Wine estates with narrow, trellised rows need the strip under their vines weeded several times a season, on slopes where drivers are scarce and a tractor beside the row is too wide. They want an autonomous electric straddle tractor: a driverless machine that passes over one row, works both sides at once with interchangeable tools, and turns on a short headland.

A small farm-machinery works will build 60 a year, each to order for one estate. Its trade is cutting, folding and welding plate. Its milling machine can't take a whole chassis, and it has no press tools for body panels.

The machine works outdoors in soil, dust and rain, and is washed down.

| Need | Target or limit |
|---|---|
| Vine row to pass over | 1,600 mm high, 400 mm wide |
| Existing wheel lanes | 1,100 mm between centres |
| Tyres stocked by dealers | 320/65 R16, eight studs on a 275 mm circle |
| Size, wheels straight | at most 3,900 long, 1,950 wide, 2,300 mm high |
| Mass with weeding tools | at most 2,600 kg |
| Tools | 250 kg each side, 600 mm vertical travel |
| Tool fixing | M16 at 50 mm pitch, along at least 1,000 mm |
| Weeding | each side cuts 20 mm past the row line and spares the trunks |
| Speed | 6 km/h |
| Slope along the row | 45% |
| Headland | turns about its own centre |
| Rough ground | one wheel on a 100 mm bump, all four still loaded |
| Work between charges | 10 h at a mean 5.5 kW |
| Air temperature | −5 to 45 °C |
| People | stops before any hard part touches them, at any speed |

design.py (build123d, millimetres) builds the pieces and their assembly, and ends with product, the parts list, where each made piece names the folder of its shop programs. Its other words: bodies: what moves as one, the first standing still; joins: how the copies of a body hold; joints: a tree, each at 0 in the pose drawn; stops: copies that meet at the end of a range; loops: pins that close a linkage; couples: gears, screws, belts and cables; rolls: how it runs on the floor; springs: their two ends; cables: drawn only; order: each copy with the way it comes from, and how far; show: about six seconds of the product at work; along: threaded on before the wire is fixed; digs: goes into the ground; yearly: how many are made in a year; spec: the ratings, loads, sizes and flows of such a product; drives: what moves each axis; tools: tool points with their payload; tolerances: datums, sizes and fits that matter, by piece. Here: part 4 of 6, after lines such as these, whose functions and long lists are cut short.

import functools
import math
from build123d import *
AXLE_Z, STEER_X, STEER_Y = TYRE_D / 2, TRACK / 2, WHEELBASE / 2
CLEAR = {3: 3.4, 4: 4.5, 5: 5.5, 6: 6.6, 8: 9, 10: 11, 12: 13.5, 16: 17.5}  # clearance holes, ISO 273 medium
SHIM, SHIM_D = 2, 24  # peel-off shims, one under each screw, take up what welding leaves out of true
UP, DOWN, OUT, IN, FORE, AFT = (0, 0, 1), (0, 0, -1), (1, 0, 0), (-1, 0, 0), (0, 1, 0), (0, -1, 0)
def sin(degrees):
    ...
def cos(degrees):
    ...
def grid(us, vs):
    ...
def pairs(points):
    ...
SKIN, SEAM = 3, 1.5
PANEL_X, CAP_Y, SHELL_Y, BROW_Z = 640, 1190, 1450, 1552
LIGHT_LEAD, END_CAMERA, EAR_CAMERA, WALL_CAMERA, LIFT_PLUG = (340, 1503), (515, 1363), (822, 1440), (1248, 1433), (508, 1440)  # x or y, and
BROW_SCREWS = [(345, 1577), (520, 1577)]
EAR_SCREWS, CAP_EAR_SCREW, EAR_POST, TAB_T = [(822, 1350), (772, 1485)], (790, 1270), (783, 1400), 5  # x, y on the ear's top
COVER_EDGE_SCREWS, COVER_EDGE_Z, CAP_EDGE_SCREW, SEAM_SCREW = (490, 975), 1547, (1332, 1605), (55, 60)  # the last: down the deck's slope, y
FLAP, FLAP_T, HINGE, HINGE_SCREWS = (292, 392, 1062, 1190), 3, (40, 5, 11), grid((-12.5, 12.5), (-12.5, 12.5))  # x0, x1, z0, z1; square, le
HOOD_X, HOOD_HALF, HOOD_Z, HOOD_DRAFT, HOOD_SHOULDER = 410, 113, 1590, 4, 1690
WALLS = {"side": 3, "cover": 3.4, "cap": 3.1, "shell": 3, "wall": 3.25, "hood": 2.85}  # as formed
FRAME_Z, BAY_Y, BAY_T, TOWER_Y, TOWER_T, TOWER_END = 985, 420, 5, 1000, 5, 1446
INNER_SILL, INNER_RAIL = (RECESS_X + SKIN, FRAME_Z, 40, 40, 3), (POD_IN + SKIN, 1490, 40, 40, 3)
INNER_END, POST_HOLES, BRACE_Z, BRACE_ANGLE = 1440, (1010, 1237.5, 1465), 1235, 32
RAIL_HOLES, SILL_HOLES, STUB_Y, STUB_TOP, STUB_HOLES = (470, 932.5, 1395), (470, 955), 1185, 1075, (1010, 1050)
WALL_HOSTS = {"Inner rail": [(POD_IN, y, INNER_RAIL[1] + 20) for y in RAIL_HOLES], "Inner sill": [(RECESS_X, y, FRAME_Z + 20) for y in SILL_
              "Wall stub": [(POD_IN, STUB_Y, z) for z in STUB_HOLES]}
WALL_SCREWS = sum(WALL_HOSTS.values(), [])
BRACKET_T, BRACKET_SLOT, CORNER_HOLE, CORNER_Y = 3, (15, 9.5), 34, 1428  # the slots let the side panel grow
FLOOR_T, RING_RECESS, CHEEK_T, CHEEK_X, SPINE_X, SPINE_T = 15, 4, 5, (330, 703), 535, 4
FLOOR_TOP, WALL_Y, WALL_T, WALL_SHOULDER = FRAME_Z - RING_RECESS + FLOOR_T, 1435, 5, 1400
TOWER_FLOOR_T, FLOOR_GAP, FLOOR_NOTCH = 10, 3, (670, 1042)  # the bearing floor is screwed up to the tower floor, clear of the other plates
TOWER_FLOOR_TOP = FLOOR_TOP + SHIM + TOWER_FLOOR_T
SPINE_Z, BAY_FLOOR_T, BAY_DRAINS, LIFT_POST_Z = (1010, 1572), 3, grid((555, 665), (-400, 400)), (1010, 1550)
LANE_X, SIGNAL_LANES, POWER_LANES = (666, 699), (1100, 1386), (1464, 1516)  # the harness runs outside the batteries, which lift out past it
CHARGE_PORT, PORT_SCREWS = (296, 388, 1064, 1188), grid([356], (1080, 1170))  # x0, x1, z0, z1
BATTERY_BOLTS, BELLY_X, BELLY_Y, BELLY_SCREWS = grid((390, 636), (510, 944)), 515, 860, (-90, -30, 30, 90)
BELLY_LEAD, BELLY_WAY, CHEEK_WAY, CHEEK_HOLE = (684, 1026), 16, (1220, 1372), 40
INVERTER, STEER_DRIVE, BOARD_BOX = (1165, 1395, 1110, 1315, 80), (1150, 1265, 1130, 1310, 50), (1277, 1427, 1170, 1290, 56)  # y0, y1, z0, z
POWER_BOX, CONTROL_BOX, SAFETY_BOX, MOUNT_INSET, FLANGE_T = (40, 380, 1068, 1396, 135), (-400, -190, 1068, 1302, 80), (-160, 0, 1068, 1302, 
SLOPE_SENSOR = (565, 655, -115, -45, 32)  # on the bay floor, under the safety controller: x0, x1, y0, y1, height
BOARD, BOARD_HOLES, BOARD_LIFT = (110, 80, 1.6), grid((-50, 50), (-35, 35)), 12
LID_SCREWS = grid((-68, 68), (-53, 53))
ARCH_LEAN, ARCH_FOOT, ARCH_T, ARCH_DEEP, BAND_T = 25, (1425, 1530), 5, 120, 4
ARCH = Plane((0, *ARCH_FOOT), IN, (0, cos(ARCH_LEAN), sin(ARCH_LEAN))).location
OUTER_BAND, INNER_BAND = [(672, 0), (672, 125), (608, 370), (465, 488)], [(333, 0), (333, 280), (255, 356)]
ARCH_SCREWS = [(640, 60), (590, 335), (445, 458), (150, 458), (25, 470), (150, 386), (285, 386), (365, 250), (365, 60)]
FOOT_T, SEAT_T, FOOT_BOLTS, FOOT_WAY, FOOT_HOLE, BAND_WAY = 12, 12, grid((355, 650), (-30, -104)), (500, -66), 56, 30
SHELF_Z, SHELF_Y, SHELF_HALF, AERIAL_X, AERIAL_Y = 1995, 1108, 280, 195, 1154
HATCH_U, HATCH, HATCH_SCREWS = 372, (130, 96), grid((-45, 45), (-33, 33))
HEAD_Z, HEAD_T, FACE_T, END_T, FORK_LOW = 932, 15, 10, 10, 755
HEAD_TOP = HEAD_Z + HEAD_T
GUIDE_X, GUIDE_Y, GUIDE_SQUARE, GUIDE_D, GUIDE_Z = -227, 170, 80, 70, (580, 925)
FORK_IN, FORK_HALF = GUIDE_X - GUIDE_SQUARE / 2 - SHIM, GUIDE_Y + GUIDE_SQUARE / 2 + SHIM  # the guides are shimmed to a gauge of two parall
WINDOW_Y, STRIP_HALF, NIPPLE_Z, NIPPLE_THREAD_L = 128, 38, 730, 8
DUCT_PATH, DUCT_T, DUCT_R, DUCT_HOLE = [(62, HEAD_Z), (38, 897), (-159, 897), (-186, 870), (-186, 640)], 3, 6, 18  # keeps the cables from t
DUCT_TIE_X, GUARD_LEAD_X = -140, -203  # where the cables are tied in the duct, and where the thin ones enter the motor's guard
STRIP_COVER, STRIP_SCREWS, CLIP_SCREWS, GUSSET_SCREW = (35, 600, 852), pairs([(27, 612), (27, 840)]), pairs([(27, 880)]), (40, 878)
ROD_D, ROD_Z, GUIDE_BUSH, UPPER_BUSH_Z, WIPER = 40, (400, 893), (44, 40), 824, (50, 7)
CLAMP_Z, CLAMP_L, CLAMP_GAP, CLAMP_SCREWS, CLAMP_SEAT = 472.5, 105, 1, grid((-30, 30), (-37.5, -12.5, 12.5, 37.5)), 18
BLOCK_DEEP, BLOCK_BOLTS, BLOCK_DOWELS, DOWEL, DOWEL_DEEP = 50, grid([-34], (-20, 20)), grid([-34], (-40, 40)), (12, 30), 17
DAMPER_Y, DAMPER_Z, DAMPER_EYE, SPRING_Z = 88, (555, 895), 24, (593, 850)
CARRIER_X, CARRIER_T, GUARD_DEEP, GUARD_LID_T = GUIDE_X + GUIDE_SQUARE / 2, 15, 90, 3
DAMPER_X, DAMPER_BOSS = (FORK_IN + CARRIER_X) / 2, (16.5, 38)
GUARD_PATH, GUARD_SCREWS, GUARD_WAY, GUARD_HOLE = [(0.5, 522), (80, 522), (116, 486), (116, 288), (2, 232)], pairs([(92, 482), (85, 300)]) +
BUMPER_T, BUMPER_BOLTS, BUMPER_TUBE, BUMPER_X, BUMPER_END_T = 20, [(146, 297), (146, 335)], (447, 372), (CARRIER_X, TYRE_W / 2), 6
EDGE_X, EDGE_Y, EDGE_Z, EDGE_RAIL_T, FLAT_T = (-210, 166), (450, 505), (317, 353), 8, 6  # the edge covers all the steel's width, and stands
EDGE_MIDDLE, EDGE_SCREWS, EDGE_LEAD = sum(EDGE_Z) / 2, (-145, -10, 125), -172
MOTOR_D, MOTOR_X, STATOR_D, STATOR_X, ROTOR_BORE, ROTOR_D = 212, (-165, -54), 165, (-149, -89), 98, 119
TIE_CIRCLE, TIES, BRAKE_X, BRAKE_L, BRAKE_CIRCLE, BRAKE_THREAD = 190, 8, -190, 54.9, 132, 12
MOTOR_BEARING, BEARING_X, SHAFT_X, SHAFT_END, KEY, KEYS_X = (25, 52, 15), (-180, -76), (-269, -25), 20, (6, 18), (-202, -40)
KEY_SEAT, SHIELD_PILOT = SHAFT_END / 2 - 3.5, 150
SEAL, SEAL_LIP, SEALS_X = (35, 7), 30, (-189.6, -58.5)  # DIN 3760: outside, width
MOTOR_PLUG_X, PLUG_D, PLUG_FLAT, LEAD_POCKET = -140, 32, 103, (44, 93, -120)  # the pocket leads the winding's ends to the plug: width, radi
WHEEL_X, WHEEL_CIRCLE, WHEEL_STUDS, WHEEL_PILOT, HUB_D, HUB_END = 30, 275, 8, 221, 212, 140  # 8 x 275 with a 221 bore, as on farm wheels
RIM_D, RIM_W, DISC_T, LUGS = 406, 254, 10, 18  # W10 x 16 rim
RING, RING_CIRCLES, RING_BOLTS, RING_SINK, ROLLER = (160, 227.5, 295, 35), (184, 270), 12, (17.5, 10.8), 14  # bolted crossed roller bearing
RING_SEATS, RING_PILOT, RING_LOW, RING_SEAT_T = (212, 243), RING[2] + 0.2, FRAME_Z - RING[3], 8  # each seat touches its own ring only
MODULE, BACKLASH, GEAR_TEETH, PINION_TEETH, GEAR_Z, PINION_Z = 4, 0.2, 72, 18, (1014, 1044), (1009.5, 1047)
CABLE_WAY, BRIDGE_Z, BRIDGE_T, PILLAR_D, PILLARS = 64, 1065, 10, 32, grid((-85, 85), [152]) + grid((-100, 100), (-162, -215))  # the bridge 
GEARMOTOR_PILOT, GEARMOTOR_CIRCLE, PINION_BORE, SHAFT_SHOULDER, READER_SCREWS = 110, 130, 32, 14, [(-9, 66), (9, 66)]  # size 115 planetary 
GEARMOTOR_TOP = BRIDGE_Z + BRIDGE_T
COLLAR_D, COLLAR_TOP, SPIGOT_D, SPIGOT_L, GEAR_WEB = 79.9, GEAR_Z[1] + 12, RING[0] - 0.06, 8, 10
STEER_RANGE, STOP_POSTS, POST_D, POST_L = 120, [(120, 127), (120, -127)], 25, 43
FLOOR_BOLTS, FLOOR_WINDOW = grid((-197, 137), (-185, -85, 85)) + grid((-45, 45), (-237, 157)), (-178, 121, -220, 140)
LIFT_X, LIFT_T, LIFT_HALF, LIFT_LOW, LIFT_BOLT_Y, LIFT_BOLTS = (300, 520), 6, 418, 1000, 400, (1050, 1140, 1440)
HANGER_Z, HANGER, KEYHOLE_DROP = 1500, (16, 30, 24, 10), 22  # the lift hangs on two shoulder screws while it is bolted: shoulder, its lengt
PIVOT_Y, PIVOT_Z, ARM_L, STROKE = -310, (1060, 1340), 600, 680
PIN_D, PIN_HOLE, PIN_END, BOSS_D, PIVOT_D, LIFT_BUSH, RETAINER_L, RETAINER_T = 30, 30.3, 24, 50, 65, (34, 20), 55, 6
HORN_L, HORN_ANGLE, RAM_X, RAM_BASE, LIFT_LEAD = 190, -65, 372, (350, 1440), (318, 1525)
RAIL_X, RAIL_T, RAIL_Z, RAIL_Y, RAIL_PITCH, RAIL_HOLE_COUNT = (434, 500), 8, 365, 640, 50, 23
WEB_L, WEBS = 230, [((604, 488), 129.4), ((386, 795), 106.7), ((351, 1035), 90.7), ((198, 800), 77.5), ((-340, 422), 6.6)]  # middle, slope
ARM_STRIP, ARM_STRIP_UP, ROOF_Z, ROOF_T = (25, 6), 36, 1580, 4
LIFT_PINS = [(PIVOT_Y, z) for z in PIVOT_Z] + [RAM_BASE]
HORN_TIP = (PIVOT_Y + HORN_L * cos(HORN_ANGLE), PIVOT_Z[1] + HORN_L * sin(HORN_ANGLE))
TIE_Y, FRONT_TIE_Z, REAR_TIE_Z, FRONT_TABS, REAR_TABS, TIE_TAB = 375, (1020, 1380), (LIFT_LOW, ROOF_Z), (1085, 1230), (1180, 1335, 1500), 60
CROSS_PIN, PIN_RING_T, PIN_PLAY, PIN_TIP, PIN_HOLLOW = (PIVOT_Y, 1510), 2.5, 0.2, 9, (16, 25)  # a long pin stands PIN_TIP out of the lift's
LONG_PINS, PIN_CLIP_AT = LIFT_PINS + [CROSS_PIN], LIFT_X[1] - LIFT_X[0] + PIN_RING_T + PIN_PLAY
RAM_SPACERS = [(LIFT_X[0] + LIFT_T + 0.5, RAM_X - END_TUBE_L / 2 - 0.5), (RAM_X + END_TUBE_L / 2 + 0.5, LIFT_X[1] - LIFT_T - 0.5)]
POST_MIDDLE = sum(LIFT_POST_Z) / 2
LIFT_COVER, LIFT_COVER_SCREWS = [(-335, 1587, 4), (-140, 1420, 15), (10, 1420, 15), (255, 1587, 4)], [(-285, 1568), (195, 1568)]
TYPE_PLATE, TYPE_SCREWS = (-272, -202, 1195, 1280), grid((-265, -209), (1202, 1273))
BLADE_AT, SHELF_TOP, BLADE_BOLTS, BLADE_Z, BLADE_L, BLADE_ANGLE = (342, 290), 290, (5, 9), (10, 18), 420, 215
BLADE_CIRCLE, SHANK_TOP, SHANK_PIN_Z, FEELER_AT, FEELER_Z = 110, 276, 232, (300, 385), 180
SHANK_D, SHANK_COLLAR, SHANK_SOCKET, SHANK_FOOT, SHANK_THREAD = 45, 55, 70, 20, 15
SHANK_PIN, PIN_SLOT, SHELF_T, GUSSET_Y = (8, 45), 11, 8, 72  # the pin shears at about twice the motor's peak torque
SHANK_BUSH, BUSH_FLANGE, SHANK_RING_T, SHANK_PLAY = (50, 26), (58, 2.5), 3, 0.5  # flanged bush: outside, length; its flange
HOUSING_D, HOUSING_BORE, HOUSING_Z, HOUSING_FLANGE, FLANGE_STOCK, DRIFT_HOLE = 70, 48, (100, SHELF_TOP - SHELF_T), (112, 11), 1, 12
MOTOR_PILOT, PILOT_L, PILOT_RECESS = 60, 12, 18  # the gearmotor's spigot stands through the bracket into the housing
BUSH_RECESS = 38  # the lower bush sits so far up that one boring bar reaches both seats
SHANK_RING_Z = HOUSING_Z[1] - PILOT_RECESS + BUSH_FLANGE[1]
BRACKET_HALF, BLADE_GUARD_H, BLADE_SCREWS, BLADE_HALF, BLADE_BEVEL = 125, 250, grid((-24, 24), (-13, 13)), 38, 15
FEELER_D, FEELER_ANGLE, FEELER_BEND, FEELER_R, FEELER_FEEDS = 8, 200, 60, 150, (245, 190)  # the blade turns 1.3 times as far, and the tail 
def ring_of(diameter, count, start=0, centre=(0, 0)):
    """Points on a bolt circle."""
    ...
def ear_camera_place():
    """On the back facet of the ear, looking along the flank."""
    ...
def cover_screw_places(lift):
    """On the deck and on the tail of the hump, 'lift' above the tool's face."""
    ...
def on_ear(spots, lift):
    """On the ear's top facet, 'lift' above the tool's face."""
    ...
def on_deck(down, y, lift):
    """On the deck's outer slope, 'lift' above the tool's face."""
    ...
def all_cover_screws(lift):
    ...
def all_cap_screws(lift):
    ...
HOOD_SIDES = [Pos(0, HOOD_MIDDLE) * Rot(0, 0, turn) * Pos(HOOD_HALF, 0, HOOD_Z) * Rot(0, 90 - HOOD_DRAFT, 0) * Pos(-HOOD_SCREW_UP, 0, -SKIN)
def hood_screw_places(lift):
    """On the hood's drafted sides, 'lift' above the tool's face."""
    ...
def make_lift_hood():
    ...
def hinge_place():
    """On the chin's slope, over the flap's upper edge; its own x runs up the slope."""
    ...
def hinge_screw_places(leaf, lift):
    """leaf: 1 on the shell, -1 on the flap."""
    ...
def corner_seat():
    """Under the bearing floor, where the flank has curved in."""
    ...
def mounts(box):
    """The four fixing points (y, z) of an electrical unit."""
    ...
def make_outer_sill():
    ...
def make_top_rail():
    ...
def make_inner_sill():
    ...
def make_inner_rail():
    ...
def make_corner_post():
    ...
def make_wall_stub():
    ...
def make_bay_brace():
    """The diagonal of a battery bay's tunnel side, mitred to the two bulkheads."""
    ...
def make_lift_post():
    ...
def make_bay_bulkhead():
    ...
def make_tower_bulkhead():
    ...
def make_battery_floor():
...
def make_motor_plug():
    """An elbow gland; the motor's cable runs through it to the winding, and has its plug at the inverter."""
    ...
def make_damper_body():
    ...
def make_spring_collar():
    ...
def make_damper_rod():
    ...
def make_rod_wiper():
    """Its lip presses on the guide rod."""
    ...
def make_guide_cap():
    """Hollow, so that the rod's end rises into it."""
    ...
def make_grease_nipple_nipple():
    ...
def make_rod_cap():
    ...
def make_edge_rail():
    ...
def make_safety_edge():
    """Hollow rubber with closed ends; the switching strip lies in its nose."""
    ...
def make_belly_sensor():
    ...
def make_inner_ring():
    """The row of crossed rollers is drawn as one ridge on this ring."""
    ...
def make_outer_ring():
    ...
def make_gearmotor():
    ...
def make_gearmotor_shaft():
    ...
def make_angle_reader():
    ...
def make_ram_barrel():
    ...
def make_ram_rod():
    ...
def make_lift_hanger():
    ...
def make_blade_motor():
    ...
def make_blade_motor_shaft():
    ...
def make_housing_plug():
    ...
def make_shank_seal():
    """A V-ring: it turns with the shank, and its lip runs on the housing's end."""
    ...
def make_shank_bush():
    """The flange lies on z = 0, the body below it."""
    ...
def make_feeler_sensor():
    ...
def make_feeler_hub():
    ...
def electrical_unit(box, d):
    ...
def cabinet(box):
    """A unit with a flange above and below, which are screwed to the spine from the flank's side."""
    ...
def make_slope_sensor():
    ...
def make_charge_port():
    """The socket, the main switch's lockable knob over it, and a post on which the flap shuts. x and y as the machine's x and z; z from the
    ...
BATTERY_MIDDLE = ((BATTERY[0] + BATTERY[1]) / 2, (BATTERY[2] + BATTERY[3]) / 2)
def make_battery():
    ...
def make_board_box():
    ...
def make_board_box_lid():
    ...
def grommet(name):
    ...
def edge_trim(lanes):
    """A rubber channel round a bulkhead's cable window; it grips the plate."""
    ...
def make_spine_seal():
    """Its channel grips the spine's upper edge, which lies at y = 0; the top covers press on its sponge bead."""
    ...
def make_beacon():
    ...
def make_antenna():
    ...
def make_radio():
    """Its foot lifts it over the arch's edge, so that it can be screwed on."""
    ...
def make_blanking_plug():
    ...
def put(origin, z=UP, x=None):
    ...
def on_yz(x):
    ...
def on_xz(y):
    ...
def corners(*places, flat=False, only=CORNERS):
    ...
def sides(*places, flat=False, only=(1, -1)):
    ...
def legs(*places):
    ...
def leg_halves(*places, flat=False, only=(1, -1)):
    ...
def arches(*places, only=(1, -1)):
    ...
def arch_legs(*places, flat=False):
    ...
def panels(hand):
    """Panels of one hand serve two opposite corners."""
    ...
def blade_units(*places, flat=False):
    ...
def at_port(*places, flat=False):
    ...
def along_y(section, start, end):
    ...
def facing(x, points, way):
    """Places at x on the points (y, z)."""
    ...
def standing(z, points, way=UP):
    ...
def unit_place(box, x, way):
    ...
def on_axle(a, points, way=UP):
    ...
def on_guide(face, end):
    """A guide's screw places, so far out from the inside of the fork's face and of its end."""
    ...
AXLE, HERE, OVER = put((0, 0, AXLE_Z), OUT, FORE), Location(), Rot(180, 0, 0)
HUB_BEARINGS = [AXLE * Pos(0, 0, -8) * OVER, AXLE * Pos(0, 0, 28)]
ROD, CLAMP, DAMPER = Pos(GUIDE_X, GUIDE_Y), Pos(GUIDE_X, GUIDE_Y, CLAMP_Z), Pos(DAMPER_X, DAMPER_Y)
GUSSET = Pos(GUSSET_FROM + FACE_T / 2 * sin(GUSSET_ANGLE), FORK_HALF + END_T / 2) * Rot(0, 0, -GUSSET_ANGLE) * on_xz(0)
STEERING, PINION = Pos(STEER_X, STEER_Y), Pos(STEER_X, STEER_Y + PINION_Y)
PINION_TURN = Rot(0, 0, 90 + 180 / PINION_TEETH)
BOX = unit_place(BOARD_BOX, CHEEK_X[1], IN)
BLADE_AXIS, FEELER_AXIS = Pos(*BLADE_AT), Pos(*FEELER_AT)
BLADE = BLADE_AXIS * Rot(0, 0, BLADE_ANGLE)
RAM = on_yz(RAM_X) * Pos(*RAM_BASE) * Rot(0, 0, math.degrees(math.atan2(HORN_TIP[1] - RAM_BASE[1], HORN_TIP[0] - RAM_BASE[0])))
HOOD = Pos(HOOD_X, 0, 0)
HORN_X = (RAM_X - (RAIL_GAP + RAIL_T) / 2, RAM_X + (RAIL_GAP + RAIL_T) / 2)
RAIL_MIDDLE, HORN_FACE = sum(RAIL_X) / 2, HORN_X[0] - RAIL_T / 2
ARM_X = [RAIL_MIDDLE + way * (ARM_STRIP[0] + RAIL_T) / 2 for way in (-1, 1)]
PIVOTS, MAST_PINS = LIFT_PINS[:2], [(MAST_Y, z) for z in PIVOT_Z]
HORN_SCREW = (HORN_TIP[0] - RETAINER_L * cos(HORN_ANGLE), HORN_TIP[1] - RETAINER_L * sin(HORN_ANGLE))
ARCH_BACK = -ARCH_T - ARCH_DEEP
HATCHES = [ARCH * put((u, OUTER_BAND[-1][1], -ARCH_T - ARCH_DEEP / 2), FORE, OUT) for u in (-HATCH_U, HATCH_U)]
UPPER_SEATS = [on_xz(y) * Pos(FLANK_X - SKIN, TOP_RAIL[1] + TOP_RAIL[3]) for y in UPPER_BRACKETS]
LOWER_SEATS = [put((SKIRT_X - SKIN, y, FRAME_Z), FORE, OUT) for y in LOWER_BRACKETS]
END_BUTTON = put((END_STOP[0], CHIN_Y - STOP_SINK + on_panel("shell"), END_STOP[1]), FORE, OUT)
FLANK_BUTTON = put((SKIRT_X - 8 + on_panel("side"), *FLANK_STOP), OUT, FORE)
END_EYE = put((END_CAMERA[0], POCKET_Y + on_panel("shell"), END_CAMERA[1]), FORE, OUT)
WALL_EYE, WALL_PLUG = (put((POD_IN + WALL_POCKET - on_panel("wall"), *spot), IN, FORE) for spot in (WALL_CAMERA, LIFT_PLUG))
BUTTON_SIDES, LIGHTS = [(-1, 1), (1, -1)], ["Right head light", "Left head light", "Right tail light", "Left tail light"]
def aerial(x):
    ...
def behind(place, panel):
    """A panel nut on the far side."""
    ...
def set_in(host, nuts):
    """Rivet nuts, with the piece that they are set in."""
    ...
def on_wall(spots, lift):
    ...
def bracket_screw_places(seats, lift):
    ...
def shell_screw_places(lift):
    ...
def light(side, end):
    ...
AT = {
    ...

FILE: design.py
    "Inner sill": corners(along_y(INNER_SILL, BAY_Y + BAY_T, TOWER_Y), flat=True),
    "Inner rail": corners(along_y(INNER_RAIL, BAY_Y + BAY_T, INNER_END), flat=True),
    "Corner post": corners(Pos(INNER_RAIL[0] + 20, INNER_END - 20, (FRAME_Z + INNER_RAIL[1]) / 2)),
    "Bay brace": corners(put((INNER_SILL[0] + INNER_SILL[2] / 2, (BAY_Y + BAY_T + TOWER_Y) / 2, BRACE_Z), (0, cos(BRACE_ANGLE), sin(BRACE_ANGLE)), (0, -sin(BRACE_ANGLE), cos(BRACE_ANGLE)))),
    "Lift post": corners(Pos(INNER_SILL[0] + 10, LIFT_BOLT_Y, POST_MIDDLE)),
    "Bay bulkhead": corners(on_xz(BAY_Y + BAY_T / 2), flat=True),
    "Tower bulkhead": corners(on_xz(TOWER_Y + TOWER_T / 2), flat=True),
    "Battery floor": corners(Pos(0, 0, FLOOR_TOP - 2), flat=True),
    "Spine": sides(on_yz(SPINE_X + SPINE_T / 2), flat=True),
    "Bay floor": sides(Pos(0, 0, SPINE_Z[0] + BAY_FLOOR_T / 2), flat=True),
    "Spine seal": sides(on_xz(0) * Pos(SPINE_X + SPINE_T / 2, SPINE_Z[1]), flat=True),
    "Wall stub": corners(Pos(INNER_RAIL[0] + 20, STUB_Y, (FRAME_Z + STUB_TOP) / 2)),
    "Tower floor": corners(Pos(0, 0, TOWER_FLOOR_TOP - TOWER_FLOOR_T / 2), flat=True),
    "Floor shim": corners(*standing(FLOOR_TOP, steering_points(FLOOR_BOLTS))),
    "Floor screw": corners(*standing(TOWER_FLOOR_TOP, steering_points(FLOOR_BOLTS))),
    **{name: [dict(copy, place=copy["place"] * Pos(0, 0, FLOOR_TOP - FLOOR_T / 2)) for copy in panels(hand)] for name, hand in (("Bearing floor", 1), ("Left bearing floor", -1))},
    "Stop post": corners(*standing(FLOOR_TOP, steering_points(STOP_POSTS))),
    "Floor grommet": corners(*standing(TOWER_FLOOR_TOP, [BELLY_LEAD])),
    "Cheek grommet": corners(*facing(CHEEK_X[0], [WALL_CAMERA], IN), *facing(CHEEK_X[1] + CHEEK_T, [CHEEK_WAY], OUT)),
    "Signal lane trim": corners(on_xz(BAY_Y + BAY_T / 2), on_xz(TOWER_Y + TOWER_T / 2), flat=True),
    "Power lane trim": corners(on_xz(TOWER_Y + TOWER_T / 2), flat=True),
    "Inner cheek": corners(on_yz(CHEEK_X[0] + CHEEK_T / 2), flat=True),
    "Outer cheek": corners(on_yz(CHEEK_X[1] + CHEEK_T / 2), flat=True),
    "Tower wall": corners(on_xz(WALL_Y + WALL_T / 2), flat=True),
    "Ear post": corners(on_xz(EAR_POST[1]), flat=True),
    "Ear plate": corners(*on_ear([EAR_POST], -TAB_T / 2), flat=True),
    "Cover tab": corners(*all_cover_screws(-TAB_T / 2)[-2:], flat=True),
    "Cap tab": corners(all_cap_screws(-TAB_T / 2)[-1], flat=True),
    "Seam bracket": sides(on_xz(0), flat=True),
    "Cabinet nut": sides(*facing(SPINE_X, CABINET_SCREWS, IN)),
    "Arch seat": arch_legs(on_xz(-FOOT_T - SEAT_T / 2), flat=True),
    "Deck bracket": corners(cover_screw_places(0)[0] * on_yz(50), flat=True),
    "Tail bracket": corners(cover_screw_places(0)[2] * on_yz(50), flat=True),
    "Shell bracket": corners(Pos(0, 0, END_CAMERA[1]), flat=True),
    # Arches
    "Arch face": arches(ARCH * Pos(0, 0, -ARCH_T / 2)),
    "Outer band": arches(ARCH * Pos(0, 0, -ARCH_T - ARCH_DEEP / 2)),
    "Inner band": arches(ARCH * Pos(0, 0, -ARCH_T - ARCH_DEEP / 2)),
    "Arch back": arches(ARCH * Pos(0, 0, ARCH_BACK - BAND_T / 2)),
    "Arch cover": arches(ARCH * Pos(0, 0, ARCH_BACK - BAND_T - 1)),
    "Arch screw": arches(*[ARCH * p for p in standing(ARCH_BACK - BAND_T - 2, pairs(ARCH_SCREWS), DOWN)]),
    "Arch foot": arch_legs(on_xz(-FOOT_T / 2), flat=True),
    "Foot bolt": arch_legs(*[put((u, -FOOT_T - SEAT_T, w), AFT, OUT) for u, w in FOOT_BOLTS]),
    "Arch hatch": arches(*[p * Pos(0, 0, 1) for p in HATCHES]),
    "Hatch screw": arches(*[p * Pos(*spot, 2) for p in HATCHES for spot in HATCH_SCREWS]),
    "Aerial shelf": arches(on_yz(0)),
    "Aerial nut": arches(*[aerial(x) * Pos(0, 0, -3) * OVER for x in (-AERIAL_X, 0, AERIAL_X)]),
    "Band grommet": arches(ARCH * put((0, OUTER_BAND[-1][1] - BAND_T, -ARCH_T - ARCH_DEEP / 2), AFT, OUT)),
    "Arch grommet": arch_legs(put((FOOT_WAY[0], -FOOT_T - SEAT_T, FOOT_WAY[1]), AFT, OUT)),
    "Brow bracket": corners(put(((BROW_SCREWS[0][0] + BROW_SCREWS[1][0]) / 2, 0, BROW_Z - SKIN - 2), UP, FORE)),
    "Beacon": arches(aerial(0), only=[1]),
    "RTK antenna": arches(aerial(AERIAL_X)),
    "Radio unit": arches(aerial(-AERIAL_X), only=[-1]),
    "Blanking plug": arches(aerial(-AERIAL_X), only=[1]) + arches(aerial(0), only=[-1]),
    # Forks and suspension
    "Fork head": legs(Pos(0, 0, HEAD_Z + HEAD_T / 2)),
    "Ring seat": legs(Pos(0, 0, HEAD_TOP + RING_SEAT_T / 2)),
    "Fork grommet": legs(Pos(0, 0, HEAD_TOP)),
    "Fork screw": legs(*standing(HEAD_Z, INNER_POINTS, DOWN)),
    "Fork face": legs(on_yz(FORK_IN - FACE_T / 2)),
    "Strip cover": legs(on_yz(FORK_IN - FACE_T - 1)),
    "Strip screw": legs(*facing(FORK_IN - FACE_T - 2, STRIP_SCREWS, IN), *facing(FORK_IN - FACE_T, CLIP_SCREWS, IN)),
    "Duct floor": legs(on_xz(0)),
    "Duct wall": leg_halves(on_xz(STRIP_HALF - DUCT_T / 2), flat=True),
    "Fork end": leg_halves(on_xz(FORK_HALF + END_T / 2), flat=True),
    "Fork gusset": leg_halves(GUSSET, flat=True),
    "Gusset screw": leg_halves(GUSSET * Pos(*GUSSET_SCREW, -FACE_T / 2) * OVER),
    "Stop lug": legs(on_xz(0)),
    "Guide": leg_halves(ROD, only=[1]),
    "Left guide": leg_halves(ROD, only=[-1]),
    "Guide bush": leg_halves(ROD * Pos(0, 0, GUIDE_Z[0] + WIPER[1]), ROD * Pos(0, 0, UPPER_BUSH_Z)),
    "Rod wiper": leg_halves(ROD * Pos(0, 0, GUIDE_Z[0])),
    "Guide cap": leg_halves(ROD * Pos(0, 0, HEAD_TOP)),
    "Guide shim": leg_halves(*on_guide(-SHIM, -SHIM)),
    "Guide screw": leg_halves(*on_guide(FACE_T, END_T)),
    "Grease nipple": leg_halves(ROD * put((0, GUIDE_D / 2, NIPPLE_Z), FORE, OUT)),
    "Guide rod": leg_halves(ROD * Pos(0, 0, ROD_Z[0])),
    "Rod cap": leg_halves(ROD * Pos(0, 0, ROD_Z[0])),
    "Bump ring": leg_halves(ROD * Pos(0, 0, CLAMP_Z + CLAMP_L / 2)),
    "Clamp block": leg_halves(CLAMP, flat=True),
    "Clamp cap": leg_halves(CLAMP, flat=True),
    "Clamp screw": leg_halves(*[CLAMP * put((x, CLAMP_SEAT, z), FORE, OUT) for x, z in CLAMP_SCREWS]),
    "Block screw": leg_halves(*[CLAMP * p for p in facing(GUIDE_SQUARE / 2 + CARRIER_T, BLOCK_BOLTS, OUT)]),
    "Block dowel": leg_halves(*[CLAMP * p for p in facing(GUIDE_SQUARE / 2 + CARRIER_T - DOWEL[1], BLOCK_DOWELS, OUT)]),
    "Damper body": leg_halves(DAMPER),
    "Damper rod": leg_halves(DAMPER),
    "Spring collar": leg_halves(DAMPER),
    "Spring": leg_halves(DAMPER * Pos(0, 0, SPRING_Z[0])),
    "Damper spacer": leg_halves(*facing(CARRIER_X, [(DAMPER_Y, DAMPER_Z[0])], IN), *facing(FORK_IN, [(DAMPER_Y, DAMPER_Z[1])], OUT)),
    "Lower damper bolt": leg_halves(*facing(DAMPER_X - DAMPER_EYE / 2, [(DAMPER_Y, DAMPER_Z[0])], IN)),
    "Upper damper bolt": leg_halves(*facing(FORK_IN - FACE_T, [(DAMPER_Y, DAMPER_Z[1])], IN)),
    "Damper nut": leg_halves(*facing(CARRIER_X + CARRIER_T, [(DAMPER_Y, DAMPER_Z[0])], OUT), *facing(DAMPER_X + DAMPER_EYE / 2, [(DAMPER_Y, DAMPER_Z[1])], OUT)),
    "Carrier plate": legs(on_yz(CARRIER_X + CARRIER_T / 2)),
    **{name: leg_halves(on_yz(CARRIER_X - GUARD_DEEP / 2), flat=True, only=[half]) for name, half in (("Motor guard", 1), ("Left motor guard", -1))},
    "Guard grommet": leg_halves(Pos(GUARD_LEAD_X, GUARD_WAY, GUARD_PATH[0][1])),
    "Guard lid": legs(on_yz(CARRIER_X - GUARD_DEEP - GUARD_LID_T / 2)),
    "Lid spacer": legs(*facing(CARRIER_X, GUARD_SCREWS, IN)),
    "Lid screw": legs(*facing(CARRIER_X - GUARD_DEEP - GUARD_LID_T, GUARD_SCREWS, IN)),
    "Bumper arm": leg_halves(on_yz(CARRIER_X - BUMPER_T / 2), flat=True),
    "Bumper tube": leg_halves(*facing(BUMPER_X[0], [BUMPER_TUBE], OUT)),
    "Bumper end": leg_halves(on_yz(BUMPER_X[1] + BUMPER_END_T / 2), flat=True),
    "Bumper flat": leg_halves(on_xz(EDGE_Y[0] - FLAT_T / 2), flat=True),
    **{name: leg_halves(Pos(0, 0, EDGE_MIDDLE), flat=True) for name in ("Bumper safety edge", "Edge rail")},
    "Edge screw": leg_halves(*[put((x, EDGE_Y[0] - FLAT_T, EDGE_MIDDLE), AFT, OUT) for x in EDGE_SCREWS]),
    "Bumper screw": leg_halves(*facing(CARRIER_X - BUMPER_T, BUMPER_BOLTS, IN)),
    # Wheel drives
    **{name: legs(AXLE) for name in ("Motor housing", "Motor shield", "Motor shaft", "Wheel stator", "Wheel rotor", "Brake body", "Brake disc", "Brake seal", "Wheel encoder", "Wheel encoder hub",
                                     "Hub spindle", "Hub housing", "Hub cover", "Hub seal", "Sun shaft", "Planet carrier", "Rim")},
    "Motor bearing inner": legs(*[AXLE * Pos(0, 0, a) for a in BEARING_X]),
    "Motor bearing outer": legs(*[AXLE * Pos(0, 0, a) for a in BEARING_X]),
    "Shaft key": legs(*[AXLE * Pos(0, KEY_SEAT, a) for a in KEYS_X]),
    "Shaft seal": legs(*[AXLE * Pos(0, 0, a) for a in SEALS_X]),
    "Motor plug": legs(Pos(MOTOR_PLUG_X, 0, AXLE_Z + PLUG_FLAT)),
    "Tie bolt": legs(*on_axle(CARRIER_X, ring_of(TIE_CIRCLE, TIES, 22.5), DOWN)),
    "Brake screw": legs(*on_axle(BRAKE_BACK, ring_of(BRAKE_CIRCLE, 3, 90), DOWN)),
    "Encoder screw": legs(*on_axle(BRAKE_BACK - 2, ENCODER_POINTS, DOWN)),
    "Encoder set screw": legs(AXLE * put((0, SHAFT_END / 2 + SCREWS["Encoder set screw"][2], SET_SCREW_X), FORE, OUT)),
    "Hub bearing cone": legs(*HUB_BEARINGS),
    "Hub bearing cup": legs(*HUB_BEARINGS),
    "Output planet": legs(*on_axle(0, OUTPUT_PLANETS)),
    "Input planet": legs(*on_axle(0, INPUT_PLANETS)),
    "Tyre": [dict(copy, place=Pos(copy["side"] * STEER_X, copy["end"] * STEER_Y) * AXLE) for copy in legs(AXLE)],
    "Wheel nut": legs(*on_axle(WHEEL_X + DISC_T, WHEEL_STUD_POINTS)),
    # Steering
    "Slewing ring outer": corners(STEERING),
    "Slewing ring inner": corners(STEERING),
    "Ring screw": corners(*standing(RING_LOW + RING_SINK[1], steering_points(OUTER_POINTS), DOWN)),
    "Steering buffer": corners(*standing(FLOOR_TOP - POST_L, steering_points(STOP_POSTS))),
    "Steering gear": corners(STEERING),
    "Gear screw": corners(*standing(GEAR_Z[1], steering_points(INNER_POINTS))),
    "Steering encoder ring": corners(STEERING),
    "Bridge pillar": corners(*standing(FLOOR_TOP, steering_points(PILLARS))),
    "Motor bridge": corners(STEERING * Pos(0, 0, BRIDGE_Z + BRIDGE_T / 2), flat=True),
    "Pillar screw": corners(*standing(GEARMOTOR_TOP, steering_points(PILLARS))),
    "Steering encoder reader": [dict(copy, place=Pos(copy["side"] * STEER_X, copy["end"] * STEER_Y) * Rot(0, 0, 90 - 90 * copy["end"])) for copy in corners(HERE)],
    "Reader screw": corners(*standing(GEARMOTOR_TOP, steering_points(READER_SCREWS))),
    "Steering gearmotor": corners(PINION),
    "Steering gearmotor shaft": corners(PINION * PINION_TURN),
    "Steering pinion": corners(PINION * PINION_TURN),
    "Pinion washer": corners(PINION * Pos(0, 0, PINION_Z[0] - 3)),
    "Pinion screw": corners(PINION * put((0, 0, PINION_Z[0] - 3), DOWN, OUT)),
    "Gearmotor screw": corners(*[PINION * p for p in standing(GEARMOTOR_TOP + 10, ring_of(GEARMOTOR_CIRCLE, 4, 45))]),
    # Electrics
    "Battery": corners(Pos(*BATTERY_MIDDLE, FLOOR_TOP)),
    "Battery screw": corners(*standing(FLOOR_TOP - 4, BATTERY_BOLTS, DOWN)),
    "Under-body sensor": [dict(copy, place=Pos(copy["side"] * BELLY_X, copy["end"] * BELLY_Y, FLOOR_TOP - 4) * Rot(0, 0, 90 - 90 * copy["end"])) for copy in corners(HERE)],
    "Belly screw": corners(*standing(FLOOR_TOP - 12, [(BELLY_X + x, BELLY_Y) for x in BELLY_SCREWS], DOWN)),
    "Traction inverter": corners(unit_place(INVERTER, CHEEK_X[0] + CHEEK_T, OUT)),
    "Steering drive": corners(unit_place(STEER_DRIVE, CHEEK_X[1], IN)),
    "Drive screw": corners(*facing(CHEEK_X[0], mounts(INVERTER), IN), *facing(CHEEK_X[1] + CHEEK_T, mounts(STEER_DRIVE), OUT)),
    "Board box": corners(BOX),
    "Corner board": [dict(copy, place=put(copy["place"].position, (-copy["side"], 0, 0), (0, -copy["side"], 0))) for copy in corners(BOX * Pos(0, 0, BOARD_LIFT))],
    "Board screw": corners(*[BOX * p for p in standing(BOARD_LIFT + BOARD[2], BOARD_HOLES)]),
    "Board box lid": corners(BOX * Pos(0, 0, BOARD_BOX[4] + 2)),
    "Box lid screw": corners(*[BOX * p for p in standing(BOARD_BOX[4] + 4, LID_SCREWS)]),
    "Box screw": corners(*facing(CHEEK_X[1] + CHEEK_T, board_box_mounts(), OUT)),
    "Power box": sides(unit_place(POWER_BOX, SPINE_X + SPINE_T, OUT)),
    "Navigation computer": sides(unit_place(CONTROL_BOX, SPINE_X + SPINE_T, OUT), only=[1]),
    "Ethernet switch": sides(unit_place(CONTROL_BOX, SPINE_X + SPINE_T, OUT), only=[-1]),
    "Safety controller": sides(unit_place(SAFETY_BOX, SPINE_X + SPINE_T, OUT)),
    "Slope sensor": sides(Pos((SLOPE_SENSOR[0] + SLOPE_SENSOR[1]) / 2, (SLOPE_SENSOR[2] + SLOPE_SENSOR[3]) / 2, SPINE_Z[0] + BAY_FLOOR_T)),
    "Slope screw": sides(*standing(SPINE_Z[0], mounts(SLOPE_SENSOR), DOWN)),
    "Cabinet screw": sides(*facing(SPINE_X + SPINE_T + FLANGE_T, CABINET_SCREWS, OUT)),
    "Charge port": at_port(put((0, WALL_Y + WALL_T, 0), FORE, OUT)),
    "Port screw": at_port(*[put((x, WALL_Y, z), AFT, OUT) for x, z in PORT_SCREWS]),
    # Tool lifts
    "Lift face": sides(on_yz(LIFT_X[0] + LIFT_T / 2), flat=True),
    "Lift back": sides(on_yz(LIFT_X[1] - LIFT_T / 2), flat=True),
    "Front lift tie": sides(on_xz(TIE_Y), flat=True),
    "Rear lift tie": sides(on_xz(-TIE_Y), flat=True),
    "Lift hanger": sides(*facing(LIFT_X[0] + LIFT_T, pairs([(LIFT_BOLT_Y, HANGER_Z)]), IN)),
    "Lift roof": sides(Pos(0, 0, ROOF_Z), flat=True),
    "Hood strip": sides(*[HOOD * side * Pos(0, 0, -2) for side in HOOD_SIDES]),
    "Lift bolt": sides(*facing(LIFT_X[0] - 3, pairs(grid([LIFT_BOLT_Y], LIFT_BOLTS)), IN)),
    "Lift washer": sides(*facing(LIFT_X[0], pairs(grid([LIFT_BOLT_Y], LIFT_BOLTS)), IN)),
    **{name: sides(on_yz(LIFT_X[0] - 1), flat=True) for name in ("Lift cover", "Type plate")},
    "Lift cover screw": sides(*facing(LIFT_X[0] - 2, LIFT_COVER_SCREWS, IN)),
    "Type plate screw": sides(*facing(LIFT_X[0] - 2, TYPE_SCREWS, IN)),
    "Lift grommet": sides(*facing(LIFT_X[0], [LIFT_LEAD], IN)),
    "Pivot tube": sides(*facing(LIFT_X[0] + LIFT_T + 1, PIVOTS, OUT)),
    "End tube": sides(*facing(RAIL_X[0] + RAIL_T + 1, MAST_PINS, OUT)),
    "Lift arm": sides(*[on_yz(x) * Pos(*pivot) for pivot in PIVOTS for x in ARM_X], flat=True),
    "Arm strip": sides(*[on_yz(RAIL_MIDDLE) * Pos(y + ARM_L / 2, z + way * ARM_STRIP_UP) for y, z in PIVOTS for way in (-1, 1)], flat=True),
    "Lift horn": sides(*[on_yz(x) * Pos(*PIVOTS[1]) * Rot(0, 0, HORN_ANGLE) for x in HORN_X], flat=True),
    "Lift bush": sides(*[put((x + way, *spot), (way, 0, 0), FORE) for k in (0, 1) for spot, faces in ((PIVOTS[k], (LIFT_X[0] + LIFT_T, LIFT_X[1] - LIFT_T)), (MAST_PINS[k], (RAIL_X[0] + RAIL_T, RAIL_X[1] - RAIL_T)))
                         for x, way in zip(faces, (1, -1))]),
    "Long pin": sides(*facing(LIFT_X[0], LONG_PINS, OUT)),
    "Pin ring": sides(*facing(LIFT_X[1], LONG_PINS, OUT)),
    "Pin circlip": sides(*facing(LIFT_X[0] + PIN_CLIP_AT, LONG_PINS, OUT)),
    "Short pin": sides(*facing(RAIL_X[0], MAST_PINS, OUT), *facing(HORN_FACE, [HORN_TIP], OUT)),
    "Pin retainer": sides(*[on_yz(x - RETAINER_T / 2) * Pos(*spot) * Rot(0, 0, turn) for x, spots, turn in ((LIFT_X[0], LIFT_PINS, 90), (RAIL_X[0], MAST_PINS, -90), (HORN_FACE, [HORN_TIP], 180 + HORN_ANGLE),
                                                                                                               (LIFT_X[0], [CROSS_PIN], -90)) for spot in spots], flat=True),
    "Pivot screw": sides(*facing(LIFT_X[0] - RETAINER_T, retainer_screws(), IN)),
    "Mast screw": sides(*facing(RAIL_X[0] - RETAINER_T, [(y, z - RETAINER_L) for y, z in MAST_PINS], IN)),
    "Horn screw": sides(*facing(HORN_FACE - RETAINER_T, [HORN_SCREW], IN)),
    "Short ram spacer": sides(*facing(RAM_SPACERS[0][0], [RAM_BASE], OUT)),
    "Long ram spacer": sides(*facing(RAM_SPACERS[1][0], [RAM_BASE], OUT)),
    "Lift cylinder": sides(RAM, flat=True),
    "Lift cylinder rod": sides(RAM, flat=True),
    "Carriage plate": sides(on_yz(RAIL_X[0] + RAIL_T / 2), on_yz(RAIL_X[1] - RAIL_T / 2), flat=True),
    "Rail floor": sides(on_yz(RAIL_MIDDLE) * Pos(90, 328), flat=True),
    "Rail web": sides(*[on_yz(RAIL_MIDDLE) * Pos(*middle) * Rot(0, 0, slope) for middle, slope in WEBS], flat=True),
    "Lift hood": sides(HOOD, only=[1]) + [dict(place=Pos(-HOOD_X, 0, 0), mirror=(-1, 1), side=-1, n=0)],
    "Hood screw": sides(*[HOOD * p for p in hood_screw_places(WALLS["hood"])]),
    # Under-vine blades
    "Blade bracket": blade_units(on_xz(BLADE_AT[1]), flat=True),
    "Blade guard": blade_units(Pos(0, BLADE_AT[1], SHELF_TOP + BLADE_GUARD_H / 2)),
    "Tool spacer": blade_units(*facing(RAIL_X[0] + RAIL_T, [rail_hole(k) for k in BLADE_BOLTS], OUT)),
    "Tool washer": blade_units(*facing(RAIL_X[1], [rail_hole(k) for k in BLADE_BOLTS], OUT)),
    "Tool bolt": blade_units(*facing(RAIL_X[1] + 3, [rail_hole(k) for k in BLADE_BOLTS], OUT)),
    "Tool nut": blade_units(*facing(RAIL_X[0] - SHELF_T, [rail_hole(k) for k in BLADE_BOLTS], IN)),
    "Blade gearmotor": blade_units(BLADE_AXIS),
    "Blade gearmotor shaft": blade_units(BLADE),
    "Blade motor screw": blade_units(*[BLADE_AXIS * p for p in standing(HOUSING_Z[1] - HOUSING_FLANGE[1], ring_of(BLADE_CIRCLE, 4, 45), DOWN)]),
    "Blade shank": blade_units(BLADE),
    "Blade gusset": blade_units(*[on_xz(BLADE_AT[1] + way * GUSSET_Y) for way in (-1, 1)], flat=True),
    "Blade housing": blade_units(BLADE * Pos(0, 0, HOUSING_Z[0])),
    "Housing flange": blade_units(BLADE_AXIS * Pos(0, 0, HOUSING_Z[1] - HOUSING_FLANGE[1] / 2)),
    "Housing plug": blade_units(*[BLADE * put((way * HOUSING_D / 2, 0, SHANK_PIN_Z), (way, 0, 0), UP) for way in (-1, 1)]),
    "Shank bush": blade_units(BLADE_AXIS * Pos(0, 0, HOUSING_Z[0] + BUSH_RECESS) * OVER, BLADE_AXIS * Pos(0, 0, HOUSING_Z[1] - PILOT_RECESS)),
    "Shank ring": blade_units(BLADE_AXIS * Pos(0, 0, SHANK_RING_Z)),
    "Shank circlip": blade_units(BLADE_AXIS * Pos(0, 0, SHANK_RING_Z + SHANK_RING_T)),
    "Shank seal": blade_units(BLADE_AXIS * Pos(0, 0, HOUSING_Z[0])),
    "Shank pin": blade_units(BLADE * put((0, 0, SHANK_PIN_Z), OUT, UP)),
    "Blade": blade_units(BLADE * Pos(0, 0, sum(BLADE_Z) / 2), flat=True),
    "Blade screw": blade_units(*[BLADE * p for p in standing(BLADE_Z[0], BLADE_SCREWS, DOWN)]),
    "Feeler sensor": blade_units(FEELER_AXIS),
    "Feeler hub": blade_units(FEELER_AXIS * Rot(0, 0, FEELER_ANGLE)),
    "Feeler screw": blade_units(*[FEELER_AXIS * p for p in standing(SHELF_TOP, pairs([(15, 0)]))]),
    "Feeler set screw": blade_units(FEELER_AXIS * Pos(0, 0, FEELER_Z - 12) * OVER),
    "Feeler rod": blade_units(FEELER_AXIS * Pos(0, 0, FEELER_Z) * Rot(0, 0, FEELER_ANGLE), flat=True),
    # Bodywork
    "Side panel": panels(1), "Button side panel": panels(-1),
    "Top cover": panels(1), "Left top cover": panels(-1),
    "Seam seal": sides(on_xz(0), flat=True),
    "Corner cap": panels(1), "Left corner cap": panels(-1),
    "End shell": panels(1), "Left end shell": panels(-1)[:1], "Charge end shell": panels(-1)[1:],

    "Charge flap": at_port(on_yz((FLAP[0] + FLAP[1]) / 2), flat=True),
    **{name: at_port(hinge_place()) for name in ("Flap hinge", "Flap hinge leaf")},
    "Hinge screw": at_port(*hinge_screw_places(1, HINGE[1]), *hinge_screw_places(-1, HINGE[1])),
    "Hinge nut": at_port(*[place * OVER for place in hinge_screw_places(1, -WALLS["shell"]) + hinge_screw_places(-1, -FLAP_T)]),
    "Inner wall": panels(1), "Left inner wall": panels(-1),
    "Panel bracket": corners(*UPPER_SEATS, *LOWER_SEATS, flat=True),
    "Corner bracket": corners(corner_seat(), flat=True),
    "Bracket screw": corners(*bracket_screw_places(UPPER_SEATS + LOWER_SEATS, BRACKET_T), corner_seat() * put((-CORNER_HOLE, BRACKET_T, 0), FORE, OUT)),
    "Ear screw": corners(*on_ear(EAR_SCREWS, WALLS["side"])),
    "Cover screw": corners(*all_cover_screws(WALLS["cover"])),
    "Cap screw": corners(*all_cap_screws(WALLS["cap"])),
    "Shell screw": corners(*shell_screw_places(WALLS["shell"])),
    "Wall screw": corners(*on_wall(WALL_SCREWS, WALLS["wall"])),
    "Rivet nut": [*set_in("Top rail", corners(*bracket_screw_places(UPPER_SEATS, 0))), *set_in("Outer sill", corners(*bracket_screw_places(LOWER_SEATS, 0))),
                  *[nut for host, spots in WALL_HOSTS.items() for nut in set_in(host, corners(*on_wall(spots, 0)))], *set_in("Shell bracket", corners(*shell_screw_places(0))),
                  *set_in("Deck bracket", corners(*cover_screw_places(0)[:2])), *set_in("Tail bracket", corners(*cover_screw_places(0)[2:])), *set_in("Seam bracket", corners(on_deck(*SEAM_SCREW, 0))),
                  *set_in("Brow bracket", corners(*standing(BROW_Z - SKIN, BROW_SCREWS))), *set_in("Outer band", arches(*[p * Pos(*spot) for p in HATCHES for spot in HATCH_SCREWS])),
                  *set_in("Arch back", arches(*[ARCH * p for p in standing(ARCH_BACK - BAND_T, pairs(ARCH_SCREWS), DOWN)])),
                  *[nut for k in (0, 1) for nut in set_in(("Hood strip", k), sides(*[HOOD * p for p in hood_screw_places(0)[3 * k:3 * k + 3]]))]],
    "Right head light": light(1, 1), "Left head light": light(-1, 1), "Right tail light": light(1, -1), "Left tail light": light(-1, -1),
    **{name: corners(END_BUTTON) + [dict(copy, n=1) for copy in corners(FLANK_BUTTON, only=BUTTON_SIDES)] for name in ("Stop button", "Stop button head", "Stop button contacts")},
    "Stop button nut": corners(behind(END_BUTTON, "shell")) + [dict(copy, n=1) for copy in corners(behind(FLANK_BUTTON, "side"), only=BUTTON_SIDES)],
    "Depth camera": corners(END_EYE, ear_camera_place(), WALL_EYE),
    "Camera nut": corners(behind(END_EYE, "shell"), behind(ear_camera_place(), "side"), behind(WALL_EYE, "wall")),
    "Lift socket": corners(WALL_PLUG),
    "Socket nut": corners(behind(WALL_PLUG, "wall")),
}


def copies(name, piece):
    return [copy["place"] * piece for copy in AT[name]]


if __name__ == "__main__":
    assembly = Compound(children=[
        *copies("Outer sill", make_outer_sill()),  # Outer sill
        *copies("Top rail", make_top_rail()),  # Top rail
        *copies("Inner sill", make_inner_sill()),  # Inner sill
        *copies("Inner rail", make_inner_rail()),  # Inner rail
        *copies("Corner post", make_corner_post()),  # Corner post
        *copies("Bay brace", make_bay_brace()),  # Bay brace
        *copies("Lift post", make_lift_post()),  # Lift post
        *copies("Bay bulkhead", make_bay_bulkhead()),  # Bay bulkhead
        *copies("Tower bulkhead", make_tower_bulkhead()),  # Tower bulkhead
        *copies("Battery floor", make_battery_floor()),  # Battery floor
        *copies("Spine", make_spine()),  # Spine
        *copies("Bay floor", make_bay_floor()),  # Bay floor
        *copies("Spine seal", make_spine_seal()),  # Spine seal
        *copies("Wall stub", make_wall_stub()),  # Wall stub
        *copies("Tower floor", make_tower_floor()),  # Tower floor
        *copies("Floor shim", ring(13, SHIM_D, 0, SHIM)),  # Floor shim
        *copies("Floor screw", screw("Floor screw")),  # Floor screw
        *copies("Bearing floor", make_bearing_floor()),  # Bearing floor
        *copies("Left bearing floor", make_left_bearing_floor()),  # Left bearing floor
        *copies("Stop post", make_stop_post()),  # Stop post
        *copies("Floor grommet", grommet("Floor grommet")),  # Floor grommet
        *copies("Cheek grommet", grommet("Cheek grommet")),  # Cheek grommet
        *copies("Signal lane trim", edge_trim(SIGNAL_LANES)),  # Signal lane trim
        *copies("Power lane trim", edge_trim(POWER_LANES)),  # Power lane trim
        *copies("Inner cheek", make_inner_cheek()),  # Inner cheek
        *copies("Outer cheek", make_outer_cheek()),  # Outer cheek
        *copies("Tower wall", make_tower_wall()),  # Tower wall
        *copies("Ear post", make_ear_post()),  # Ear post
        *copies("Ear plate", make_ear_plate()),  # Ear plate
        *copies("Cover tab", make_cover_tab()),  # Cover tab
        *copies("Cap tab", make_cap_tab()),  # Cap tab
        *copies("Seam bracket", make_seam_bracket()),  # Seam bracket
        *copies("Cabinet nut", hexagon_nut(8, 14, 6.5)),  # Cabinet nut
        *copies("Arch seat", make_arch_seat()),  # Arch seat
        *copies("Deck bracket", make_deck_bracket()),  # Deck bracket
        *copies("Tail bracket", make_tail_bracket()),  # Tail bracket
        *copies("Shell bracket", make_shell_bracket()),  # Shell bracket
        *copies("Arch face", make_arch_face()),  # Arch face
        *copies("Outer band", make_outer_band()),  # Outer band
        *copies("Inner band", make_inner_band()),  # Inner band
        *copies("Arch back", make_arch_back()),  # Arch back
        *copies("Arch cover", make_arch_cover()),  # Arch cover
        *copies("Arch screw", screw("Arch screw")),  # Arch screw
        *copies("Arch foot", make_arch_foot()),  # Arch foot
        *copies("Foot bolt", screw("Foot bolt")),  # Foot bolt
        *copies("Arch hatch", make_arch_hatch()),  # Arch hatch
        *copies("Hatch screw", screw("Hatch screw")),  # Hatch screw
        *copies("Aerial shelf", make_aerial_shelf()),  # Aerial shelf
        *copies("Aerial nut", hexagon_nut(12, 19, 8)),  # Aerial nut
        *copies("Band grommet", grommet("Band grommet")),  # Band grommet
        *copies("Arch grommet", grommet("Arch grommet")),  # Arch grommet
        *copies("Brow bracket", make_brow_bracket()),  # Brow bracket
        *copies("Beacon", make_beacon()),  # Beacon
        *copies("RTK antenna", make_antenna()),  # RTK antenna
        *copies("Radio unit", make_radio()),  # Radio unit
        *copies("Blanking plug", make_blanking_plug()),  # Blanking plug
        *copies("Fork head", make_fork_head()),  # Fork head
        *copies("Ring seat", make_ring_seat()),  # Ring seat
        *copies("Fork grommet", grommet("Fork grommet")),  # Fork grommet
        *copies("Fork screw", screw("Fork screw")),  # Fork screw
        *copies("Fork face", make_fork_face()),  # Fork face
        *copies("Strip cover", make_strip_cover()),  # Strip cover
        *copies("Strip screw", screw("Strip screw")),  # Strip screw
        *copies("Duct floor", make_duct_floor()),  # Duct floor
        *copies("Duct wall", make_duct_wall()),  # Duct wall
        *copies("Fork end", make_fork_end()),  # Fork end
        *copies("Fork gusset", make_fork_gusset()),  # Fork gusset
        *copies("Gusset screw", screw("Gusset screw")),  # Gusset screw
        *copies("Stop lug", make_stop_lug()),  # Stop lug
        *copies("Guide", make_guide()),  # Guide
        *copies("Left guide", make_left_guide()),  # Left guide
        *copies("Guide bush", ring(ROD_D + 0.06, GUIDE_BUSH[0], 0, GUIDE_BUSH[1])),  # Guide bush
        *copies("Rod wiper", make_rod_wiper()),  # Rod wiper
        *copies("Guide cap", make_guide_cap()),  # Guide cap
        *copies("Guide shim", ring(CLEAR[10], SHIM_D, 0, SHIM)),  # Guide shim
        *copies("Grease nipple", make_grease_nipple_nipple()),  # Grease nipple
        *copies("Guide screw", screw("Guide screw")),  # Guide screw
        *copies("Guide rod", make_guide_rod()),  # Guide rod
        *copies("Rod cap", make_rod_cap()),  # Rod cap
        *copies("Bump ring", make_bump_ring()),  # Bump ring
        *copies("Clamp block", make_clamp_block()),  # Clamp block
        *copies("Clamp cap", make_clamp_cap()),  # Clamp cap
        *copies("Clamp screw", screw("Clamp screw")),  # Clamp screw
        *copies("Block screw", screw("Block screw")),  # Block screw
        *copies("Block dowel", make_block_dowel()),  # Block dowel
        *copies("Damper body", make_damper_body()),  # Damper body
        *copies("Damper rod", make_damper_rod()),  # Damper rod
        *copies("Spring collar", make_spring_collar()),  # Spring collar
        *copies("Spring", make_spring()),  # Spring
        *copies("Damper spacer", make_damper_spacer()),  # Damper spacer
        *copies("Lower damper bolt", screw("Lower damper bolt")),  # Lower damper bolt
        *copies("Upper damper bolt", screw("Upper damper bolt")),  # Upper damper bolt
        *copies("Damper nut", nut("Damper nut")),  # Damper nut
        *copies("Carrier plate", make_carrier_plate()),  # Carrier plate
        *copies("Motor guard", make_motor_guard()),  # Motor guard
        *copies("Left motor guard", make_left_motor_guard()),  # Left motor guard
        *copies("Guard grommet", grommet("Guard grommet")),  # Guard grommet
        *copies("Guard lid", make_guard_lid()),  # Guard lid
        *copies("Lid spacer", make_lid_spacer()),  # Lid spacer
        *copies("Lid screw", screw("Lid screw")),  # Lid screw
        *copies("Bumper arm", make_bumper_arm()),  # Bumper arm
        *copies("Bumper tube", make_bumper_tube()),  # Bumper tube
        *copies("Bumper end", make_bumper_end()),  # Bumper end
        *copies("Bumper flat", make_bumper_flat()),  # Bumper flat
        *copies("Edge rail", make_edge_rail()),  # Edge rail
        *copies("Bumper safety edge", make_safety_edge()),  # Bumper safety edge
        *copies("Edge screw", screw("Edge screw")),  # Edge screw
        *copies("Bumper screw", screw("Bumper screw")),  # Bumper screw
        *copies("Motor housing", make_motor_housing()),  # Motor housing
        *copies("Motor shield", make_motor_shield()),  # Motor shield
        *copies("Motor shaft", make_motor_shaft()),  # Motor shaft
        *copies("Wheel stator", stator()),  # Wheel stator
        *copies("Wheel rotor", ring(ROTOR_BORE, ROTOR_D, *STATOR_X)),  # Wheel rotor
        *copies("Brake body", make_brake_body()),  # Brake body
        *copies("Brake disc", make_brake_disc()),  # Brake disc
        *copies("Brake seal", make_brake_seal()),  # Brake seal
        *copies("Wheel encoder", make_encoder_body()),  # Wheel encoder
        *copies("Wheel encoder hub", make_wheel_encoder_hub()),  # Wheel encoder hub
        *copies("Hub spindle", make_hub_spindle()),  # Hub spindle
        *copies("Hub housing", make_hub_housing()),  # Hub housing
        *copies("Hub cover", make_hub_cover()),  # Hub cover
        *copies("Hub seal", make_hub_seal()),  # Hub seal
        *copies("Sun shaft", make_sun_shaft()),  # Sun shaft
        *copies("Planet carrier", make_planet_carrier()),  # Planet carrier
        *copies("Rim", make_rim()),  # Rim
        *copies("Motor bearing inner", ring(MOTOR_BEARING[0], 33.6, 0, MOTOR_BEARING[2])),  # Motor bearing inner
        *copies("Motor bearing outer", ring(34.2, MOTOR_BEARING[1], 0, MOTOR_BEARING[2])),  # Motor bearing outer
        *copies("Shaft key", key_solid(*KEY, KEY[0])),  # Shaft key
        *copies("Shaft seal", make_shaft_seal()),  # Shaft seal
        *copies("Motor plug", make_motor_plug()),  # Motor plug
        *copies("Tie bolt", screw("Tie bolt")),  # Tie bolt
        *copies("Brake screw", screw("Brake screw")),  # Brake screw
        *copies("Encoder screw", screw("Encoder screw")),  # Encoder screw
        *copies("Encoder set screw", screw("Encoder set screw")),  # Encoder set screw
        *copies("Hub bearing cone", make_hub_cone()),  # Hub bearing cone
        *copies("Hub bearing cup", make_hub_cup()),  # Hub bearing cup
        *copies("Output planet", ring(24, 69.9, 50, 86)),  # Output planet
        *copies("Input planet", ring(20, 75.1, 99, 122)),  # Input planet
        *copies("Tyre", make_tyre()),  # Tyre
        *copies("Wheel nut", make_wheel_nut()),  # Wheel nut
        *copies("Slewing ring outer", make_outer_ring()),  # Slewing ring outer
        *copies("Slewing ring inner", make_inner_ring()),  # Slewing ring inner
        *copies("Ring screw", screw("Ring screw")),  # Ring screw
        *copies("Steering buffer", ring(POST_D - 1, 38, 0, 27)),  # Steering buffer
        *copies("Steering gear", make_steering_gear()),  # Steering gear
        *copies("Gear screw", screw("Gear screw")),  # Gear screw
        *copies("Steering encoder ring", ring(80, 102, GEAR_Z[1], COLLAR_TOP)),  # Steering encoder ring
        *copies("Bridge pillar", make_bridge_pillar()),  # Bridge pillar
        *copies("Motor bridge", make_motor_bridge()),  # Motor bridge
        *copies("Pillar screw", screw("Pillar screw")),  # Pillar screw
        *copies("Steering encoder reader", make_angle_reader()),  # Steering encoder reader
        *copies("Reader screw", screw("Reader screw")),  # Reader screw
        *copies("Steering gearmotor", make_gearmotor()),  # Steering gearmotor
        *copies("Steering gearmotor shaft", make_gearmotor_shaft()),  # Steering gearmotor shaft
        *copies("Steering pinion", make_steering_pinion()),  # Steering pinion
        *copies("Pinion washer", ring(13, 37, 0, 3)),  # Pinion washer
        *copies("Pinion screw", screw("Pinion screw")),  # Pinion screw
        *copies("Gearmotor screw", screw("Gearmotor screw")),  # Gearmotor screw
        *copies("Battery", make_battery()),  # Battery
        *copies("Battery screw", screw("Battery screw")),  # Battery screw
        *copies("Under-body sensor", make_belly_sensor()),  # Under-body sensor
        *copies("Belly screw", screw("Belly screw")),  # Belly screw
        *copies("Traction inverter", electrical_unit(INVERTER, 6)),  # Traction inverter
        *copies("Steering drive", electrical_unit(STEER_DRIVE, 6)),  # Steering drive
        *copies("Drive screw", screw("Drive screw")),  # Drive screw
        *copies("Board box", make_board_box()),  # Board box
        *copies("Corner board", make_corner_board()),  # Corner board
        *copies("Board screw", screw("Board screw")),  # Board screw
        *copies("Board box lid", make_board_box_lid()),  # Board box lid
        *copies("Box lid screw", screw("Box lid screw")),  # Box lid screw
        *copies("Box screw", screw("Box screw")),  # Box screw
        *copies("Power box", cabinet(POWER_BOX)),  # Power box
        *copies("Navigation computer", cabinet(CONTROL_BOX)),  # Navigation computer
        *copies("Ethernet switch", cabinet(CONTROL_BOX)),  # Ethernet switch
        *copies("Safety controller", cabinet(SAFETY_BOX)),  # Safety controller
        *copies("Slope sensor", make_slope_sensor()),  # Slope sensor
        *copies("Slope screw", screw("Slope screw")),  # Slope screw
        *copies("Cabinet screw", screw("Cabinet screw")),  # Cabinet screw
        *copies("Charge port", make_charge_port()),  # Charge port
        *copies("Port screw", screw("Port screw")),  # Port screw
        *copies("Lift face", make_lift_face()),  # Lift face
        *copies("Lift back", make_lift_back()),  # Lift back
        *copies("Front lift tie", make_front_lift_tie()),  # Front lift tie
        *copies("Rear lift tie", make_rear_lift_tie()),  # Rear lift tie
        *copies("Lift hanger", make_lift_hanger()),  # Lift hanger
        *copies("Lift roof", make_lift_roof()),  # Lift roof
        *copies("Hood strip", make_hood_strip()),  # Hood strip
        *copies("Lift bolt", screw("Lift bolt")),  # Lift bolt
        *copies("Lift washer", ring(17, 30, 0, 3)),  # Lift washer
        *copies("Lift cover", make_lift_cover()),  # Lift cover
        *copies("Lift cover screw", screw("Lift cover screw")),  # Lift cover screw
        *copies("Type plate", make_type_plate()),  # Type plate
        *copies("Type plate screw", screw("Type plate screw")),  # Type plate screw
        *copies("Lift grommet", grommet("Lift grommet")),  # Lift grommet
        *copies("Pivot tube", make_pivot_tube()),  # Pivot tube
        *copies("End tube", make_end_tube()),  # End tube
        *copies("Lift arm", make_lift_arm()),  # Lift arm
        *copies("Arm strip", make_arm_strip()),  # Arm strip
        *copies("Lift horn", make_lift_horn()),  # Lift horn
        *copies("Lift bush", ring(PIN_D + 0.06, LIFT_BUSH[0], 0, LIFT_BUSH[1])),  # Lift bush
        *copies("Long pin", make_long_pin()),  # Long pin
        *copies("Pin ring", ring(PIN_D + 0.1, 42, 0, PIN_RING_T)),  # Pin ring
        *copies("Pin circlip", circlip(PIN_D)),  # Pin circlip
        *copies("Short pin", make_short_pin()),  # Short pin
        *copies("Pin retainer", make_pin_retainer()),  # Pin retainer
        *copies("Pivot screw", screw("Pivot screw")),  # Pivot screw
        *copies("Mast screw", screw("Mast screw")),  # Mast screw
        *copies("Horn screw", screw("Horn screw")),  # Horn screw
        *copies("Short ram spacer", make_short_ram_spacer()),  # Short ram spacer
        *copies("Long ram spacer", make_long_ram_spacer()),  # Long ram spacer
        *copies("Lift cylinder", make_ram_barrel()),  # Lift cylinder
        *copies("Lift cylinder rod", make_ram_rod()),  # Lift cylinder rod
        *copies("Carriage plate", make_carriage_plate()),  # Carriage plate
        *copies("Rail floor", make_rail_floor()),  # Rail floor
        *copies("Rail web", make_rail_web()),  # Rail web
        *copies("Lift hood", make_lift_hood()),  # Lift hood
        *copies("Hood screw", panel_screw("Hood screw")),  # Hood screw
        *copies("Blade bracket", make_blade_bracket()),  # Blade bracket
        *copies("Blade guard", make_blade_guard()),  # Blade guard
        *copies("Tool spacer", make_tool_spacer()),  # Tool spacer
        *copies("Tool washer", ring(17, 30, 0, 3)),  # Tool washer
        *copies("Tool bolt", screw("Tool bolt")),  # Tool bolt
        *copies("Tool nut", nut("Tool nut")),  # Tool nut
        *copies("Blade gearmotor", make_blade_motor()),  # Blade gearmotor
        *copies("Blade gearmotor shaft", make_blade_motor_shaft()),  # Blade gearmotor shaft
        *copies("Blade motor screw", screw("Blade motor screw")),  # Blade motor screw
        *copies("Blade shank", make_blade_shank()),  # Blade shank
        *copies("Blade gusset", make_blade_gusset()),  # Blade gusset
        *copies("Blade housing", make_blade_housing()),  # Blade housing
        *copies("Housing flange", make_housing_flange()),  # Housing flange
        *copies("Housing plug", make_housing_plug()),  # Housing plug
        *copies("Shank bush", make_shank_bush()),  # Shank bush
        *copies("Shank ring", ring(SHANK_D + 0.1, SHANK_COLLAR, 0, SHANK_RING_T)),  # Shank ring
        *copies("Shank circlip", circlip(SHANK_D)),  # Shank circlip
        *copies("Shank seal", make_shank_seal()),  # Shank seal
        *copies("Shank pin", ring(5, SHANK_PIN[0], -SHANK_PIN[1] / 2, SHANK_PIN[1] / 2)),  # Shank pin
        *copies("Blade", make_blade()),  # Blade
        *copies("Blade screw", screw("Blade screw")),  # Blade screw
        *copies("Feeler sensor", make_feeler_sensor()),  # Feeler sensor
        *copies("Feeler hub", make_feeler_hub()),  # Feeler hub
        *copies("Feeler screw", screw("Feeler screw")),  # Feeler screw
        *copies("Feeler set screw", screw("Feeler set screw")),  # Feeler set screw
        *copies("Feeler rod", make_feeler_rod()),  # Feeler rod
